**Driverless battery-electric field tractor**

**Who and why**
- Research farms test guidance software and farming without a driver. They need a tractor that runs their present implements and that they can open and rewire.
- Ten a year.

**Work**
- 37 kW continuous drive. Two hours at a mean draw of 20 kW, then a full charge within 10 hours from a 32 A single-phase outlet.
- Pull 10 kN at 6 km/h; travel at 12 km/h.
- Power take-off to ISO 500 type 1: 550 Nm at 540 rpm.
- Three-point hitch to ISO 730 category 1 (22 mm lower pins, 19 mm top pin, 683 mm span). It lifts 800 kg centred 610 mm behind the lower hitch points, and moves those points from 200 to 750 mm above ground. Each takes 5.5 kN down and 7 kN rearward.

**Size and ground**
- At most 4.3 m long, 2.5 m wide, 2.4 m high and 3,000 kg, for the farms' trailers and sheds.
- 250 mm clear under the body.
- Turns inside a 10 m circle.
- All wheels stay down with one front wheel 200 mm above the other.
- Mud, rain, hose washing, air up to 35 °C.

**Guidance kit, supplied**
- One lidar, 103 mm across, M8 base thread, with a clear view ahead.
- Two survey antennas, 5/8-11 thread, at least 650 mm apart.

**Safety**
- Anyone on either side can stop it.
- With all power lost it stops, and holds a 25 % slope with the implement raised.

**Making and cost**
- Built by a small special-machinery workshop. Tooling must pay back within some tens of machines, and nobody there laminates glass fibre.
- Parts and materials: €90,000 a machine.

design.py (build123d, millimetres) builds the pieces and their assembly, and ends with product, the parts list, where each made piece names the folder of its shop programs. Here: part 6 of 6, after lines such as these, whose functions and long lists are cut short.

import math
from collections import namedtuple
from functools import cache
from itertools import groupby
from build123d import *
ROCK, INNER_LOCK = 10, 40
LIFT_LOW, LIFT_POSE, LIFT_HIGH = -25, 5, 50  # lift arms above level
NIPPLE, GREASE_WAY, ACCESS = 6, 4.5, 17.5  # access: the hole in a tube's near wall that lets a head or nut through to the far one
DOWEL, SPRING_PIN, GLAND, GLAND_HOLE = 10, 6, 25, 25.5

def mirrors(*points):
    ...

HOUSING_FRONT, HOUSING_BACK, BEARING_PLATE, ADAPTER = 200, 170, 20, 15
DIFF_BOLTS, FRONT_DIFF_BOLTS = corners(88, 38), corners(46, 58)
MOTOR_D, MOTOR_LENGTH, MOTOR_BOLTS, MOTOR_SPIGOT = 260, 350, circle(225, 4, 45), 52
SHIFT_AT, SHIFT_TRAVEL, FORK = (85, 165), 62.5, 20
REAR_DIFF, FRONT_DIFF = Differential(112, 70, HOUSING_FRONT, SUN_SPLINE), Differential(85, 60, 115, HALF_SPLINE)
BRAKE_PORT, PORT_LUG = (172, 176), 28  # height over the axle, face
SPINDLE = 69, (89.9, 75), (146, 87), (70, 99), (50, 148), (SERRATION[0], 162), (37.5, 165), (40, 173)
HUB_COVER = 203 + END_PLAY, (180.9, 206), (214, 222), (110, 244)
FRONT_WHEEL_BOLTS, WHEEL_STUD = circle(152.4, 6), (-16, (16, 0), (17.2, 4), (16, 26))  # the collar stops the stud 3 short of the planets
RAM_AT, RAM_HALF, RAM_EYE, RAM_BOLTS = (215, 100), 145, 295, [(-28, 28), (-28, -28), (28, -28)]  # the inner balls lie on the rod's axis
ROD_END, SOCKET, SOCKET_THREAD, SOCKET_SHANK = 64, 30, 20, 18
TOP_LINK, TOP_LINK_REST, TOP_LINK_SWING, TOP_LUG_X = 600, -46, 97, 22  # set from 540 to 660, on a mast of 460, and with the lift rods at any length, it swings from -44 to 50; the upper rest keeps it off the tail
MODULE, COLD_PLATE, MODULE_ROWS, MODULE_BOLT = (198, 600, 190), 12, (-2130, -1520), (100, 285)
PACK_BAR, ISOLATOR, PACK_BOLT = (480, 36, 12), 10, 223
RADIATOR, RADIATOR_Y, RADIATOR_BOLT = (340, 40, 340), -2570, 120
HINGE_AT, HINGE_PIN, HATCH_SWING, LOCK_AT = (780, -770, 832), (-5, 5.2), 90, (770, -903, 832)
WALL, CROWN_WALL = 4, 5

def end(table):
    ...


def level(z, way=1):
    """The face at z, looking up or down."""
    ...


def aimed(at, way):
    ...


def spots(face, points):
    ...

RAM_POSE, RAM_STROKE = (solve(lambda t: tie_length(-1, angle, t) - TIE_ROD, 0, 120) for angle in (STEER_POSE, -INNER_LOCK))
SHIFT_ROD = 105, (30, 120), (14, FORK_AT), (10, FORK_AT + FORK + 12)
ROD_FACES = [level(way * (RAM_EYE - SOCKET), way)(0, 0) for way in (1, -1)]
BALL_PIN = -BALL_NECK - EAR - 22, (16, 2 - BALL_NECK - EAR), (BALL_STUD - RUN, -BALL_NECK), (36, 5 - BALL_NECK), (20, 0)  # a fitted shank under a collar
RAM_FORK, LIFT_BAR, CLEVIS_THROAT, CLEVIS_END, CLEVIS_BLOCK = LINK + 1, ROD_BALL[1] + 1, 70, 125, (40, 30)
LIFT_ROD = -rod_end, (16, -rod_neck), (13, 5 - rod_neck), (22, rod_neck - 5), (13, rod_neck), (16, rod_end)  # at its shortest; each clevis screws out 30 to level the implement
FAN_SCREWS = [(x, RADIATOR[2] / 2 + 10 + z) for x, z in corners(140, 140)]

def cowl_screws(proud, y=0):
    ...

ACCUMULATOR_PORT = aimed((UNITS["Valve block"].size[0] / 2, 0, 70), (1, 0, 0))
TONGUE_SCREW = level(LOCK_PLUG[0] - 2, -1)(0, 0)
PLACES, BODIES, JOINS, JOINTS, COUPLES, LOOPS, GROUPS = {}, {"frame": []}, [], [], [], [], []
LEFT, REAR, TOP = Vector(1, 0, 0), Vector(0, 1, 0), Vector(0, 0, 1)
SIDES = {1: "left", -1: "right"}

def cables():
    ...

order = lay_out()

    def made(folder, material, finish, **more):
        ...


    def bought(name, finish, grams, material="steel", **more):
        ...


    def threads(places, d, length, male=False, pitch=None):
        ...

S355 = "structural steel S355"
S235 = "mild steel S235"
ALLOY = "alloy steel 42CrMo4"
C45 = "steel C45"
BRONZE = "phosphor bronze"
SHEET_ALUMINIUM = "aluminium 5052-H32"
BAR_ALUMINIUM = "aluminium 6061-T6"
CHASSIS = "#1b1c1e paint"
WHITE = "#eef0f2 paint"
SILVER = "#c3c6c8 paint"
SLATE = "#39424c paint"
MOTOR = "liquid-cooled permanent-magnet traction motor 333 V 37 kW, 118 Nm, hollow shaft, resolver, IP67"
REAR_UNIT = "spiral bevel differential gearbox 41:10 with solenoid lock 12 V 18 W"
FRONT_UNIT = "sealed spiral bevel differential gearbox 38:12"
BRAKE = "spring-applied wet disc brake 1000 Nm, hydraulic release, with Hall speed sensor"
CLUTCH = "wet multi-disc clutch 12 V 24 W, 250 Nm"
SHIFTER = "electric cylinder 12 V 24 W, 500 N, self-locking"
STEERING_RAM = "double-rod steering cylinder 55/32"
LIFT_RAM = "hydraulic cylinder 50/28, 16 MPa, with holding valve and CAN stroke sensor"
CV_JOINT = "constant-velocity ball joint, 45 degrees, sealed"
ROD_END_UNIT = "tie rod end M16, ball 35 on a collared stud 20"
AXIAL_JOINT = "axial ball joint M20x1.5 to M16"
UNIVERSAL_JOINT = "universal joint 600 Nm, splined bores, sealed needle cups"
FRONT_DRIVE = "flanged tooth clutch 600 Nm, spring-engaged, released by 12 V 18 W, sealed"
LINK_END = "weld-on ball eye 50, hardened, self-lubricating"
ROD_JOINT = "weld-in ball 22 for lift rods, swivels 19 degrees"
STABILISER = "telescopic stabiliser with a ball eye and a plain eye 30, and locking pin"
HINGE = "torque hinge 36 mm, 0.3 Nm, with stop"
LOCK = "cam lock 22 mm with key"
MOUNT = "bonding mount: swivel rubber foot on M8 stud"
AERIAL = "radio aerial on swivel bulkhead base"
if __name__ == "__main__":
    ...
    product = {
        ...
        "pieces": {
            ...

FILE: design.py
            "Kingpin bush": made("kingpin_bush", BRONZE, "bronze"),
            "Rockshaft bush": made("rockshaft_bush", BRONZE, "bronze"),
            "Kingpin": made("kingpin", ALLOY, "blackened steel"),
            "Spindle": made("spindle", ALLOY, CHASSIS, threads=threads([Pos(Z=end(SPINDLE))], 40, 8, True, 1.5)),
            "Hub cover": made("hub_cover", ALLOY, CHASSIS, threads=threads(spots(level(HUB_COVER[2][1]), FRONT_WHEEL_BOLTS), 16, HUB_COVER[2][1] - HUB_COVER[0])),
            "Top link pin": made("top_link_pin", C45, "zinc steel"),
            "Tie rod": made("tie_rod", C45, "zinc steel"),
            "Antenna post": made("antenna_post", BAR_ALUMINIUM, "aluminium"),
            "Lidar post": made("lidar_post", BAR_ALUMINIUM, "aluminium"),
            "Lidar seat": made("lidar_seat", BAR_ALUMINIUM, "aluminium"),
            "Front wheel disc": made("front_wheel_disc", S235, WHITE),
            "Rear wheel disc": made("rear_wheel_disc", S235, WHITE),
            "Drum front": made("drum_front", S355, CHASSIS),
            "Drum flange": made("drum_flange", S355, CHASSIS),
            "Drum cover": made("drum_cover", S355, CHASSIS),
            "Rock stop": made("rock_stop", S355, CHASSIS),
            "Ram bracket": made("ram_bracket", S355, CHASSIS),
            "Ram gusset": made("ram_gusset", S355, CHASSIS),
            "Yoke plate": made("yoke_plate", S355, CHASSIS),
            "Side plate": made("side_plate", S355, CHASSIS),
            "Axle support": made("axle_support", S355, CHASSIS),
            "Ballast plate": made("ballast_plate", S355, CHASSIS),
            "Radar plate": made("radar_plate", S355, CHASSIS),
            "Clevis cheek": made("clevis_cheek", S355, CHASSIS),
            "Top link lug": made("top_link_lug", S355, CHASSIS),
            "Stud tab": made("stud_tab", S355, CHASSIS),
            "Wing tab": made("wing_tab", S355, CHASSIS),
            "Fender tab": made("fender_tab", S355, CHASSIS),
            "Side plate rib": made("side_plate_rib", S355, CHASSIS),
            "Battery front": made("battery_front", S235, "grey paint"),
            "Battery back": made("battery_back", S235, "grey paint"),
            "Battery bar": made("battery_bar", S235, "grey paint", threads=threads(spots(level(PACK_BAR[2]), mirrors((MODULE_BOLT[0], 0))), 8, PACK_BAR[2])),
            "Wheel plate": made("wheel_plate", S355, CHASSIS),
            "Deck": made("deck", S355, CHASSIS),
            "Chiller shelf": made("chiller_shelf", S355, CHASSIS),
            "Steering arm": made("steering_arm", S355, CHASSIS),
            "Knuckle ear": made("knuckle_ear", S355, CHASSIS),
            "Yoke ear": made("yoke_ear", S355, CHASSIS),
            "Knuckle wall": made("knuckle_wall", S355, CHASSIS),
            "Pivot block": made("pivot_block", S355, CHASSIS),
            "Pivot foot": made("pivot_foot", S355, CHASSIS),
            "Pivot gusset": made("pivot_gusset", S355, CHASSIS),
            "Front trunnion": made("front_trunnion", S355, CHASSIS),
            "Thrust cap": made("thrust_cap", S355, CHASSIS),
            "Lift arm": made("lift_arm", S355, CHASSIS),
            "Control box end": made("control_box_end", SHEET_ALUMINIUM, "grey paint"),
            "Control box lid": made("control_box_lid", SHEET_ALUMINIUM, "grey paint"),
            "Axle drum": made("axle_drum", S355, CHASSIS),
            "Beam arm": made("beam_arm", S355, CHASSIS),
            "Rail left": made("rail_left", S355, CHASSIS),
            "Rail right": made("rail_right", S355, CHASSIS),
            "Crossmember": made("crossmember", S355, CHASSIS),
            "Front crossmember": made("front_crossmember", S355, CHASSIS),
            "Rear crossmember": made("rear_crossmember", S355, CHASSIS),
            "Main bearer": made("main_bearer", S355, CHASSIS),
            "Rear bearer": made("rear_bearer", S355, CHASSIS),
            "Stringer": made("stringer", S235, CHASSIS),
            "Wing arm": made("wing_arm", S235, CHASSIS),
            "Wing rail": made("wing_rail", S235, CHASSIS),
            "Wing outrigger": made("wing_outrigger", S235, CHASSIS),
            "Fender outrigger": made("fender_outrigger", S235, CHASSIS),
            "Fender arm": made("fender_arm", S235, CHASSIS),
            "Fender rail": made("fender_rail", S235, CHASSIS),
            "Flank stay": made("flank_stay", S235, CHASSIS),
            "Button stay": made("button_stay", S235, CHASSIS),
            "Shell stay": made("shell_stay", S235, CHASSIS),
            "Waist rail": made("waist_rail", S235, CHASSIS),
            "Waist arm": made("waist_arm", S235, CHASSIS),
            "Waist tab": made("waist_tab", S235, CHASSIS),
            "Service plate": made("service_plate", S235, CHASSIS),
            "Tail stay": made("tail_stay", S235, CHASSIS),
            "Ridge tube": made("ridge_tube", S235, CHASSIS),
            "Front hoop": made("front_hoop", S235, CHASSIS),
            "Main hoop": made("main_hoop", S235, CHASSIS),
            "Rear hoop": made("rear_hoop", S235, CHASSIS),
            "Ballast block": made("ballast_block", S235, CHASSIS),
            "Lift rod": made("lift_rod", C45, "zinc steel", threads=threads([level(s * end(LIFT_ROD), s)(0, 0) for s in SIDES], 16, 75, True)),
            "Clevis block": made("clevis_block", S355, CHASSIS, threads=threads([aimed((0, CLEVIS_BLOCK[0] / 2, 0), REAR)], 16, CLEVIS_BLOCK[0])),
            "Top link rest": made("top_link_rest", S355, CHASSIS),
            "Link sleeve": made("link_sleeve", C45, "zinc steel"),
            "Control board": made("control_board", "FR4", "green plastic"),
            "Motor stator": bought(MOTOR, "aluminium", 52000, "aluminium", threads=threads(spots(level(0, -1), MOTOR_BOLTS), 10, 20)),
            "Motor rotor": bought(MOTOR, "steel", 24000),
            "Rear differential case": bought(REAR_UNIT, "cast iron", 14000),
            "Rear bevel pinion": bought(REAR_UNIT, "steel", 2500),
            "Rear differential cage": bought(REAR_UNIT, "steel", 8000),
            "Rear side gear": bought(REAR_UNIT, "steel", 1200),
            "Front differential case": bought(FRONT_UNIT, "cast iron", 7000, threads=threads(spots(level(FRONT_DIFF.nose), FRONT_DIFF_BOLTS), 10, 16)),
            "Front bevel pinion": bought(FRONT_UNIT, "steel", 1800),
            "Front differential cage": bought(FRONT_UNIT, "steel", 4000),
            "Front side gear": bought(FRONT_UNIT, "steel", 600),
            "Shift actuator": bought(SHIFTER, "aluminium", 900, "aluminium", threads=threads([Pos(Z=HOUSING_FRONT + 18)], 24, 18, True)),
            "Shift rod": bought(SHIFTER, "steel", 250, threads=threads([Pos(Z=end(SHIFT_ROD))], 10, 20, True)),
            "Clutch drum": bought(CLUTCH, "steel", 3600),
            "Clutch hub": bought(CLUTCH, "steel", 1100),
            "Front clutch case": bought(FRONT_DRIVE, CHASSIS, 3600),
            "Front clutch hub": bought(FRONT_DRIVE, "steel", 1500),
            "Front clutch shaft": bought(FRONT_DRIVE, "steel", 1300),
            "Brake case": bought(BRAKE, CHASSIS, 14000, threads=threads([Pos(0, *BRAKE_PORT)], 10, 10, pitch=1)),
            "Brake disc pack": bought(BRAKE, "steel", 4000),
            "Bearing 6205 inner ring": bought("ball bearing 6205", "steel", 51),
            "Bearing 6205 outer ring": bought("ball bearing 6205", "steel", 77),
            "Bearing 6305 inner ring": bought("ball bearing 6305", "steel", 92),
            "Bearing 6305 outer ring": bought("ball bearing 6305", "steel", 138),
            "Bearing 6006 inner ring": bought("ball bearing 6006", "steel", 46),
            "Bearing 6006 outer ring": bought("ball bearing 6006", "steel", 70),
            "Bearing 6207 inner ring": bought("ball bearing 6207", "steel", 116),
            "Bearing 6207 outer ring": bought("ball bearing 6207", "steel", 174),
            "Bearing 32010 inner ring": bought("taper roller bearing 32010", "steel", 148),
            "Bearing 32010 outer ring": bought("taper roller bearing 32010", "steel", 222),
            "Bearing 30214 inner ring": bought("taper roller bearing 30214", "steel", 504),
            "Bearing 30214 outer ring": bought("taper roller bearing 30214", "steel", 756),
            "Needle bearing HK3038": bought("drawn-cup needle bearing HK 3038", "steel", 71),
            "Needle bearing HK2526": bought("drawn-cup needle bearing HK 2526", "steel", 44),
            "Needle bearing HK2524": bought("sealed drawn-cup needle bearing HK 2524.2RS", "steel", 44),
            "Bore circlip 52": bought("circlip DIN 472 52", "blackened steel", 8, "spring steel", flexible=True),
            "Bore circlip 55": bought("circlip DIN 472 55", "blackened steel", 8, "spring steel", flexible=True),
            "Bore circlip 62": bought("circlip DIN 472 62", "blackened steel", 11, "spring steel", flexible=True),
            "Bore circlip 72": bought("circlip DIN 472 72", "blackened steel", 18, "spring steel", flexible=True),
            "Bearing shim": bought("shim ring DIN 988 35x45x0.5", "steel", 2),
            "Kingpin shim": bought("kingpin shim 25x50, chosen from 0.5 to 2.5", "steel", 17),
            "Thrust washer": bought("bronze thrust washer 70x96x3", "bronze", 90, BRONZE),
            "Half shaft bush": bought("oil-filled bronze bush 25x32x12", "bronze", 26, "sintered bronze"),
            "Grease nipple": bought("grease nipple DIN 71412 A M6", "zinc steel", 3, threads=threads([Pos()], NIPPLE, 6, True)),
            "Seal 30x55": bought("lip seal 30x55x7", "black rubber", 20, "rubber NBR"),
            "Seal 25x52": bought("lip seal 25x52x7", "black rubber", 20, "rubber NBR"),
            "Seal 25x32": bought("lip seal 25x32x7", "black rubber", 5, "rubber NBR"),
            "Seal 35x72": bought("lip seal 35x72x7", "black rubber", 40, "rubber NBR"),
            "Seal 90x125": bought("cassette seal 90x125x13", "black rubber", 190, "rubber NBR"),
            "Seal 70x95": bought("lip seal 70x95x10", "black rubber", 85, "rubber NBR"),
            "End cap 62": bought("sealing end cap 62x7", "black rubber", 28, "rubber NBR"),
            "Key 8x7": bought("parallel key DIN 6885 A 8x7x32, 42CrMo4 hardened to 38 HRC", "steel", 13),
            "Circlip 22": bought("circlip DIN 471 22", "blackened steel", 2, "spring steel", flexible=True),
            "Circlip 28": bought("circlip DIN 471 28", "blackened steel", 3, "spring steel", flexible=True),
            "Circlip 30": bought("circlip DIN 471 30", "blackened steel", 3, "spring steel", flexible=True),
            "Oil plug": bought("magnetic screw plug M16", "zinc steel", 45, threads=threads([Pos()], 16, 14, True)),
            "Breather": bought("breather plug M16", "brass", 50, "brass", threads=threads([Pos()], 16, 14, True)),
            "Loom gland": bought("cable gland M16, oil-tight", "brass", 25, "brass", threads=threads([Pos()], 16, 14, True)),
            "Oil jet": bought("oil jet M16, 3 mm, with hose union", "zinc steel", 80, threads=threads([Pos()], 16, 14, True)),
            "Hose union": bought("hose union M10x1", "zinc steel", 22, threads=threads([Pos()], 10, 8, True, 1)),
            "Lock nut KM8": bought("self-locking shaft nut KM8, M40x1.5", "steel", 85, threads=threads([Pos(Z=9)], 40, 9, pitch=1.5)),
            "CV joint bell": bought(CV_JOINT, "steel", 1200),
            "CV joint star": bought(CV_JOINT, "steel", 600),
            "Universal joint yoke": bought(UNIVERSAL_JOINT, CHASSIS, 880),
            "Universal joint cross": bought(UNIVERSAL_JOINT, "steel", 200),
            "Spring pin 6x44": bought("spring pin ISO 8752 6x44", "blackened steel", 6, "spring steel"),
            "Steering barrel": bought(STEERING_RAM, CHASSIS, 5000, threads=threads(spots(level(RAM_HALF), RAM_BOLTS) + spots(level(-RAM_HALF, -1), RAM_BOLTS), 10, 20)),
            "Steering rod": bought(STEERING_RAM, "chrome", 3600, threads=threads(ROD_FACES, SOCKET_THREAD, SOCKET_THREAD + 4, pitch=1.5)),
            "Rod end": bought(ROD_END_UNIT, "zinc steel", 320, threads=threads([aimed((ROD_END, 0, 0), LEFT)], 16, 28)),
            "Rod end ball": bought(ROD_END_UNIT, "steel", 300, threads=threads([Pos(Z=BALL_PIN[1][1])], 16, 24, True)),
            "Axial joint socket": bought(AXIAL_JOINT, "zinc steel", 340, threads=threads([Pos(Z=-SOCKET)], SOCKET_THREAD, SOCKET_SHANK, True, 1.5)),
            "Axial joint ball": bought(AXIAL_JOINT, "zinc steel", 220, threads=threads([Pos(Z=ROD_END)], 16, 28)),
            "Lift barrel": bought(LIFT_RAM, CHASSIS, 3000),
            "Lift piston": bought(LIFT_RAM, "chrome", 2100),
            "Ball end": bought("weld-in ball end, category 1", "zinc steel", 250),
            "Rod ball": bought(ROD_JOINT, "zinc steel", 150),
            "Rod ball ring": bought(ROD_JOINT, "zinc steel", 40),
            "Link eye": bought(LINK_END, CHASSIS, 1400),
            "Link eye ball": bought(LINK_END, "steel", 310),
            "Stabiliser tube": bought(STABILISER, CHASSIS, 2100),
            "Stabiliser bar": bought(STABILISER, "zinc steel", 1350),
            "Stabiliser ball": bought(STABILISER, "steel", 70),
            "Top link": bought("adjustable top link, category 1", CHASSIS, 3500),
            "Front tyre": bought("tractor tyre 9.5-20 R-1", "#2a2824 rubber", 32000, "rubber NR"),
            "Rear tyre": bought("tractor tyre 12.4-24 R-1", "#2a2824 rubber", 52000, "rubber NR"),
            "Front rim": bought("rolled rim W8x20", WHITE, 14000, "mild steel S235"),
            "Rear rim": bought("rolled rim W11x24", WHITE, 22000, "mild steel S235"),
            "Battery module": bought("lithium iron phosphate battery module 41.6 V 150 Ah with cell monitor, protection and thermistors", "#2b5fa8 plastic", 42000, "aluminium"),
            "Cold plate": bought("liquid cold plate 396x600x12", "aluminium", 5500, "aluminium"),
            "Isolator": bought("centre-bonded isolator M8 on a steel sleeve", "black rubber", 24, "rubber NR"),
            "Isolator cap": bought("rebound ring M8 with bonded steel washer", "black rubber", 15, "rubber NR"),
            "Cable gland": bought("cable gland M25 for cable 14, IP68, with strain relief", "black plastic", 16, "PA6", threads=threads([Pos(Z=3)], GLAND, 13, True, 1.5)),
            "Hose gland": bought("gland M25 for hose 16, IP68", "black plastic", 14, "PA6", threads=threads([Pos(Z=3)], GLAND, 13, True, 1.5)),
            "Bulkhead connector": bought("keyed bulkhead connector M25, IP67, with its plugs", "black plastic", 25, "PA6", threads=threads([Pos(Z=3)], GLAND, 13, True, 1.5)),
            "Pressure vent": bought("pressure-equalising vent M25 with burst membrane, IP67", "black plastic", 15, "PA6", threads=threads([Pos(Z=3)], GLAND, 13, True, 1.5)),
            "Gland nut M25": bought("lock nut M25x1.5", "black plastic", 3, "PA6", threads=threads([Pos(Z=5)], GLAND, 5, pitch=1.5)),
            "Battery junction unit": bought("battery junction unit 333 V: master board, 350 A fuse, two contactors, precharge resistor, insulation monitor", "orange plastic", 5000, "PA6-GF30"),
            "Inverter": bought("liquid-cooled traction inverter 333 V 300 A with safe torque off", "aluminium", 11000, "aluminium"),
            "Distribution box": bought("fused distribution box 333 V 350 A", "aluminium", 5000, "aluminium"),
            "Charger": bought("liquid-cooled on-board charger 6.6 kW", "aluminium", 8000, "aluminium"),
            "Converter": bought("DC converter 333 V to 13.8 V, 1.5 kW", "aluminium", 2800, "aluminium"),
            "Service battery": bought("sealed lead-acid battery 12 V 60 Ah in its tray, with terminal fuses 125 A and 50 A", "black plastic", 16000, "PP"),
            "Oil tank": bought("hydraulic tank 12 litres with filter, filled", "aluminium", 14000, "aluminium"),
            "Valve block": bought("proportional valve block 12 V, with CAN pressure sensors: steering and brake release behind a check valve (relief 10 MPa), hitch with open centre (16 MPa)", "aluminium", 7500, "aluminium", threads=threads([ACCUMULATOR_PORT], 16, 16, pitch=1.5)),
            "Hitch pump": bought("electric hydraulic pump 333 V 4 kW, 12 l/min, with CAN speed drive", CHASSIS, 24000),
            "Steering pump": bought("electric hydraulic pump 333 V 2 kW, 6 l/min, with CAN speed drive", CHASSIS, 13000),
            "Coolant pump": bought("coolant pump 12 V 60 W", "black plastic", 900, "PA6-GF30"),
            "Battery chiller": bought("battery chiller 333 V 700 W, 1.5 kW of cooling, with pump, tank and condenser fan, CAN", "aluminium", 16000, "aluminium"),
            "Lube pump": bought("flanged gear oil pump 12 V 24 W, 2 l/min, CAN", "aluminium", 700, "aluminium"),
            "Accumulator": bought("diaphragm accumulator 0.32 l, 21 MPa", CHASSIS, 1400, threads=threads([Pos()], 16, 14, True, 1.5)),
            "Service disconnect": bought("rotary service disconnect 333 V with 350 A fuse, lockable, IP67", "orange plastic", 1200, "PA6-GF30"),
            "Filling manifold": bought("manifold with three dry-break filling couplings", "aluminium", 1600, "aluminium"),
            "Radar": bought("radar sensor 77 GHz 12 V 5 W", "black plastic", 300, "PBT-GF30"),
            "Guidance computer": bought("guidance computer 12 V 30 W with dual RTK receiver, inertial unit and radios", "aluminium", 900, "aluminium"),
            "Radiator": bought("coolant radiator 340x340", "aluminium", 4000, "aluminium", threads=threads([aimed((x, RADIATOR[1] / 2, z), REAR) for x, z in FAN_SCREWS] + cowl_screws(0), 6, 12)),
            "Fan": bought("axial fan 12 V 80 W, 270 mm", "black plastic", 1300, "PA6-GF30"),
            "Angle sensor": bought("contactless angle sensor 5 V, IP67", "black plastic", 45, "PBT-GF30"),
            "Sensor magnet": bought("magnet 15x4, magnetised across", "steel", 5),
            "Fuse box": bought("sealed fuse and relay box 12 V 50 A with keyed main switch", "black plastic", 700, "PA6-GF30"),
            "Lid gasket": bought("self-adhesive EPDM foam strip 10x6", "black rubber", 12, "foam"),
            "Lid spacer": bought("spacer 5.3x10x4", "aluminium", 1, "aluminium"),
            "Standoff M3x12": {"bought": "STANDOFF M3x12"},
            "Clinch nut M5": {"bought": "CLINCH M5"},
            "Earth stud M8x40": {"bought": "ROD M8x40"},
            "Wheel stud M16x42": bought("collared wheel stud M16x42, class 10.9", "zinc steel", 66, threads=threads([Pos()], 16, 16, True) + threads([Pos(Z=end(WHEEL_STUD))], 16, 22, True)),
            "Dowel 10x50": {"bought": "ISO2338 10x50"},
            "Dowel 10x30": {"bought": "ISO2338 10x30"},
            "Dowel 10x40": {"bought": "ISO2338 10x40"},
            "Dowel 10x60": {"bought": "ISO2338 10x60"},
            "Set screw M8x8": {"bought": "ISO4026 M8x8"},
            "Tie bolt M8x430": {"bought": "ROD M8x430"},
            "Nut M5": {"bought": "ISO4032 M5"},
            "Nut M8": {"bought": "ISO4032 M8"},
            "Nut M10": {"bought": "ISO4032 M10"},
            "Nut M16": {"bought": "ISO4032 M16"},
            "Washer M16": {"bought": "ISO7089 M16"},
            "Button screw M5x16": {"bought": "ISO7380 M5x16"},
            "Cap screw M3x6": {"bought": "ISO4762 M3x6"},
            "Cap screw M5x8": {"bought": "ISO4762 M5x8"},
            "Cap screw M5x12": {"bought": "ISO4762 M5x12"},
            "Cap screw M5x16": {"bought": "ISO4762 M5x16"},
            "Cap screw M6x12": {"bought": "ISO4762 M6x12"},
            "Cap screw M6x16": {"bought": "ISO4762 M6x16"},
            "Cap screw M6x20": {"bought": "ISO4762 M6x20"},
            "Cap screw M8x12": {"bought": "ISO4762 M8x12"},
            "Cap screw M8x16": {"bought": "ISO4762 M8x16"},
            "Cap screw M8x20": {"bought": "ISO4762 M8x20"},
            "Cap screw M8x25": {"bought": "ISO4762 M8x25"},
            "Cap screw M8x40": {"bought": "ISO4762 M8x40"},
            "Cap screw M10x20": {"bought": "ISO4762 M10x20"},
            "Cap screw M10x25": {"bought": "ISO4762 M10x25"},
            "Cap screw M10x30": {"bought": "ISO4762 M10x30"},
            "Bolt M10x30": {"bought": "ISO4017 M10x30"},
            "Cap screw M10x35": {"bought": "ISO4762 M10x35"},
            "Cap screw M12x30": {"bought": "ISO4762 M12x30"},
            "Bolt M12x40": {"bought": "ISO4017 M12x40"},
            "Cap screw M12x55": {"bought": "ISO4762 M12x55"},
            "Bolt M14x100": {"bought": "ISO4017 M14x100"},
            "Bolt M16x25": {"bought": "ISO4017 M16x25"},
            "Bolt M16x35": {"bought": "ISO4017 M16x35"},
            "Bolt M16x40": {"bought": "ISO4017 M16x40"},
            "Bolt M16x130": {"bought": "ISO4017 M16x130"},
            "Bolt M24x55": {"bought": "ISO4017 M24x55"},
            "Mount foot": bought(MOUNT, "black rubber", 14, "rubber EPDM"),
            "Mount stud 80": bought(MOUNT, "zinc steel", 37, threads=threads([Pos(Z=-8)], 8, 72, True)),
            "Mount stud 110": bought(MOUNT, "zinc steel", 48, threads=threads([Pos(Z=-8)], 8, 102, True)),
            "Mount stud 140": bought(MOUNT, "zinc steel", 58, threads=threads([Pos(Z=-8)], 8, 132, True)),
            "Mount stud 170": bought(MOUNT, "zinc steel", 68, threads=threads([Pos(Z=-8)], 8, 162, True)),
            "Display": bought("sealed display 12 inch, 12 V 10 W", "black plastic", 1500, "aluminium"),
            "Charging inlet": bought("AC charging inlet 32 A with sprung cap", SILVER, 600, "PA6-GF30"),
            "Lidar": bought("lidar, 16 lines, 12 V 8 W", "#15181d plastic", 830, "aluminium", threads=threads([level(0, -1)(0, 0)], 8, 13)),
            "Satellite antenna": bought("GNSS survey antenna, 5/8-11", "white plastic", 400, "ASA", threads=threads([level(0, -1)(0, 0)], 15.875, 22, pitch=25.4 / 11)),
            "Aerial base": bought(AERIAL, "black plastic", 30, "brass", threads=threads([Pos(Z=-2)], 10, 16, True)),
            "Aerial": bought(AERIAL, "black plastic", 20, "TPU"),
            "Whip aerial": bought(AERIAL, "stainless steel", 50),
            "Stop button": bought("emergency stop button 22 mm, two contacts, 12 V 10 A", "#a3182a plastic", 70, "PA6", threads=threads([Pos(Z=-2)], 22, 22, True, 1.5)),
            "Ring nut M22": bought("ring nut M22x1.5", "black plastic", 3, "PA6", threads=threads([Pos(Z=7)], 22, 7, pitch=1.5)),
            "Hinge base": bought(HINGE, WHITE, 16, "stainless steel 304"),
            "Hinge leaf": bought(HINGE, WHITE, 12, "stainless steel 304"),
            "Lock barrel": bought(LOCK, "black plastic", 30, "zinc", threads=threads([Pos(Z=WALL)], 22, 12, True, 1.5)),
            "Lock plug": bought(LOCK, "chrome", 12, "zinc", threads=threads([TONGUE_SCREW], 3, 8)),
            "Lock tongue": bought("cam lock tongue 28 long", "zinc steel", 8),
            "Lens lamp": bought("LED lamp 12 V 3 W", "#fff6dc plastic", 12, "PC"),
            "Projector lamp": bought("LED projector lamp 12 V 10 W", "#8c7a3e plastic", 45, "PC"),
            "LED lamp": bought("LED marker lamp 12 V 1 W", "#fff6dc plastic", 5, "PC"),
            "Nose": made("nose", "ABS", SILVER),
            "Shield": made("shield", "ABS", "#06588f paint"),
            "Inset panel": made("inset_panel", "PC", "#8d8c86 plastic"),
            "Radar cover": made("radar_cover", "PA12", "#27405e paint"),
            "Headlamp lens left": made("headlamp_lens_left", "PC", "#54400f plastic"),
            "Headlamp lens right": made("headlamp_lens_right", "PC", "#54400f plastic"),
            "Cheek left": made("cheek_left", "ABS", SILVER),
            "Cheek right": made("cheek_right", "ABS", SILVER),
            "Flank left": made("flank_left", "ABS", WHITE),
            "Flank right": made("flank_right", "ABS", WHITE),
            "Hatch left": made("hatch_left", "PA12", WHITE),
            "Hatch right": made("hatch_right", "PA12", WHITE),
            "Screen glass": made("screen_glass", "PC", "#30363c plastic"),
            "Screen bezel": made("screen_bezel", "PA12", SILVER),
            "Inlet ring": made("inlet_ring", "PA12", WHITE),
            "Bonnet": made("bonnet", "ABS", WHITE),
            "Upper shell": made("upper_shell", "ABS", WHITE),
            "Roof panel": made("roof_panel", "ABS", SLATE),
            "Tail cover": made("tail_cover", "ABS", WHITE),
            "Work lamp lens": made("work_lamp_lens", "PC", "#cfd8d6 plastic"),
            "Tail lamp lens": made("tail_lamp_lens", "PC", "#a8202c plastic"),
            "Front wing left": made("front_wing_left", "ABS", SLATE),
            "Front wing right": made("front_wing_right", "ABS", SLATE),
            "Wing lamp carrier left": made("wing_lamp_carrier_left", "ABS", SILVER),
            "Wing lamp carrier right": made("wing_lamp_carrier_right", "ABS", SILVER),
            "Wing lens left": made("wing_lens_left", "PC", "#a8761c plastic"),
            "Wing lens right": made("wing_lens_right", "PC", "#a8761c plastic"),
            "Rear fender left": made("rear_fender_left", "ABS", SLATE),
            "Rear fender right": made("rear_fender_right", "ABS", SLATE),
            "Fender lamp carrier left": made("fender_lamp_carrier_left", "ABS", WHITE),
            "Fender lamp carrier right": made("fender_lamp_carrier_right", "ABS", WHITE),
            "Fender lens left": made("fender_lens_left", "PC", "#c9a27a plastic"),
            "Fender lens right": made("fender_lens_right", "PC", "#c9a27a plastic"),
            "Badge plinth left": made("badge_plinth_left", "PA12", WHITE),
            "Badge plinth right": made("badge_plinth_right", "PA12", WHITE),
            "Gill lens A left": made("gill_lens_a_left", "resin", "#b5d3cb plastic"),
            "Brow rib A left": made("brow_rib_a_left", "PA12", WHITE),
            "Gill lens A right": made("gill_lens_a_right", "resin", "#b5d3cb plastic"),
            "Brow rib A right": made("brow_rib_a_right", "PA12", WHITE),
            "Gill lens B left": made("gill_lens_b_left", "resin", "#b5d3cb plastic"),
            "Brow rib B left": made("brow_rib_b_left", "PA12", WHITE),
            "Gill lens B right": made("gill_lens_b_right", "resin", "#b5d3cb plastic"),
            "Brow rib B right": made("brow_rib_b_right", "PA12", WHITE),
            "Gill lens C left": made("gill_lens_c_left", "resin", "#b5d3cb plastic"),
            "Brow rib C left": made("brow_rib_c_left", "PA12", WHITE),
            "Gill lens C right": made("gill_lens_c_right", "resin", "#b5d3cb plastic"),
            "Brow rib C right": made("brow_rib_c_right", "PA12", WHITE),
        },
        # Dowel holes are reamed through both pieces at assembly, the gear cases lined up on mandrels in their bearing seats
        "tolerances": {"together": [["Centre housing", "Bearing plate"], ["Bearing plate", "Gearbox case"], ["Gearbox case", "Drop case"], ["Centre housing", "PTO case"],
                                    ["Centre housing", "Rear ring gear"], ["Axle support", "Pivot foot"]]},
        "bodies": BODIES,
        "joins": JOINS,
        "joints": JOINTS,
        "loops": LOOPS,
        "couples": COUPLES,
        "stops": [{"joint": "axle rock", "at": -ROCK, "between": ["Rock stop-1", "Axle support-1"]}, {"joint": "axle rock", "at": ROCK, "between": ["Rock stop-2", "Axle support-1"]},
                  *[{"joint": "steering", "at": way * RAM_STROKE - RAM_POSE, "between": ["Steering rod-1", "Steering barrel-1"]} for way in (-1, 1)],
                  *[{"joint": "range shift", "at": at, "between": ["Shift rod-1", "Shift actuator-1"]} for at in (0, SHIFT_TRAVEL)],
                  *[{"joint": "top link", "at": at, "between": ["Top link-1", f"Top link rest-{k}"]} for k, at in ((1, 0), (2, TOP_LINK_SWING))],
                  *[{"joint": f"hatch {name}", "at": at, "between": pair} for k, name in enumerate(SIDES.values(), 1) for at, pair in ((0, [f"Hatch {name}-1", f"Flank {name}-1"]), (HATCH_SWING, [f"Hinge leaf-{k}", f"Hinge base-{k}"]))]],
        # Steering: 1571 mm2 at 8 and 10 MPa. Hitch: two rams at 16 MPa give 8.8 kNm low down and 5.2 at the top, where 11 kN at the ends asks 6.0 and 4.2.
        # Steering, hitch and shift have no brake: closed valve centres, holding valves and a self-locking screw hold them
        "drives": [{"joint": "rear wheel left", "by": ["Motor stator-1", "Motor rotor-1"], "rated": 7000, "peak": 10000, "speed": 191, "brake": True},
                   {"joint": "steering", "by": ["Steering barrel-1", "Steering rod-1"], "rated": 12500, "peak": 15700, "speed": 60, "brake": True},
                   {"joint": "hitch", "by": ["Lift barrel-1", "Lift piston-1"], "rated": 5200, "peak": 8800, "speed": 24, "brake": True},
                   {"joint": "range shift", "by": ["Shift actuator-1", "Shift rod-1"], "rated": 300, "peak": 500, "speed": 15, "brake": True}],
        "tools": [{"on": f"Ball end-{k}", "at": list(PLACES["Ball end"][k - 1].position), "payload_kg": 400} for k in (1, 2)],
        "rolls": {"along": [0, -1, 0], "wheels": [["rear wheel left", "Rear tyre-1"], ["rear wheel right", "Rear tyre-2"]], "driven_by": "rear wheel left"},
        # 333 V, 350 A fuse, floating and watched by the insulation monitor: eight modules in series > junction unit (contactors, precharge) > distribution box > inverter (50 mm2), both oil pumps, chiller, charger and converter.
        # The service disconnect, behind the left hatch, parts the string in its middle.
        # Motor: inverter, three 50 mm2 phases and the resolver lead. The inlet feeds the charger, whose case carries the mains earth; straps join the cases and the 12 V minus to the deck's earth stud.
        # 13.8 V, 110 A: converter > service battery > 50 A terminal fuse > main switch and fuse box > control board (its own 15 A fuse; it makes 5 V and 3.3 V, and feeds shifter and lube pump), guidance computer, fan, coolant pump, radar and lamps.
        # Board outputs: steering, hitch and brake-release coils (valve lead), PTO clutch and differential lock (transaxle loom), front-drive clutch (its own lead), contactors (battery lead), the fuse box's lamp relay (supply lead).
        # CAN: inverter, junction unit, charger, chiller and both oil pumps (isolated ports: the board sees 12 V only), pressure sensors, shifter, stroke sensors, fan, coolant and lube pumps, radar and guidance computer.
        # The hitch pump runs only to lift. The steering pump follows the valve's demand, and else stands while the accumulator is between 8 and 9.5 MPa. Inputs: angle sensor (front loom), both wheel speeds (transaxle loom).
        # Guidance computer: lidar, display, both satellite antennas and the aerials.
        # Two stop channels, one switched in plus and one in minus, pass both buttons (yellow leads) to a force-guided relay each. Their contacts in series feed contactors, valves and clutches,
        # and each feeds one of the inverter's two safe-torque-off inputs (inverter lead): either cuts the drives, and the brakes spring on. The board reads both relays back, and won't start on a welded one.
        # A lead that runs alone holds all its cores, out and back; its plugs and its clips to the frame are left out
        "cables": cables(),
        "order": order,
        "show": [{"move": {"steering": -RAM_POSE, "hitch": LIFT_LOW - LIFT_POSE}, "seconds": 1.5}, {"move": {"rear wheel left": 120}, "seconds": 2, "steady": True},
                 {"move": {"hitch": LIFT_HIGH - LIFT_POSE, "steering": -1.8 * RAM_POSE}, "seconds": 1.5}, {"move": {"hitch": 0, "steering": 0}, "seconds": 1.5}],
        "spec": {"grams": 2600000, "volts": 333, "watts": 37000, "run_hours": 2,
                 "loads": [*[{"on": f"Ball end-{k}", "newtons": newtons, "way": way} for k in (1, 2) for newtons, way in ((5500, [0, 0, -1]), (7000, [0, 1, 0]))], {"joint": "pto", "newton_metres": 550}]},
    }
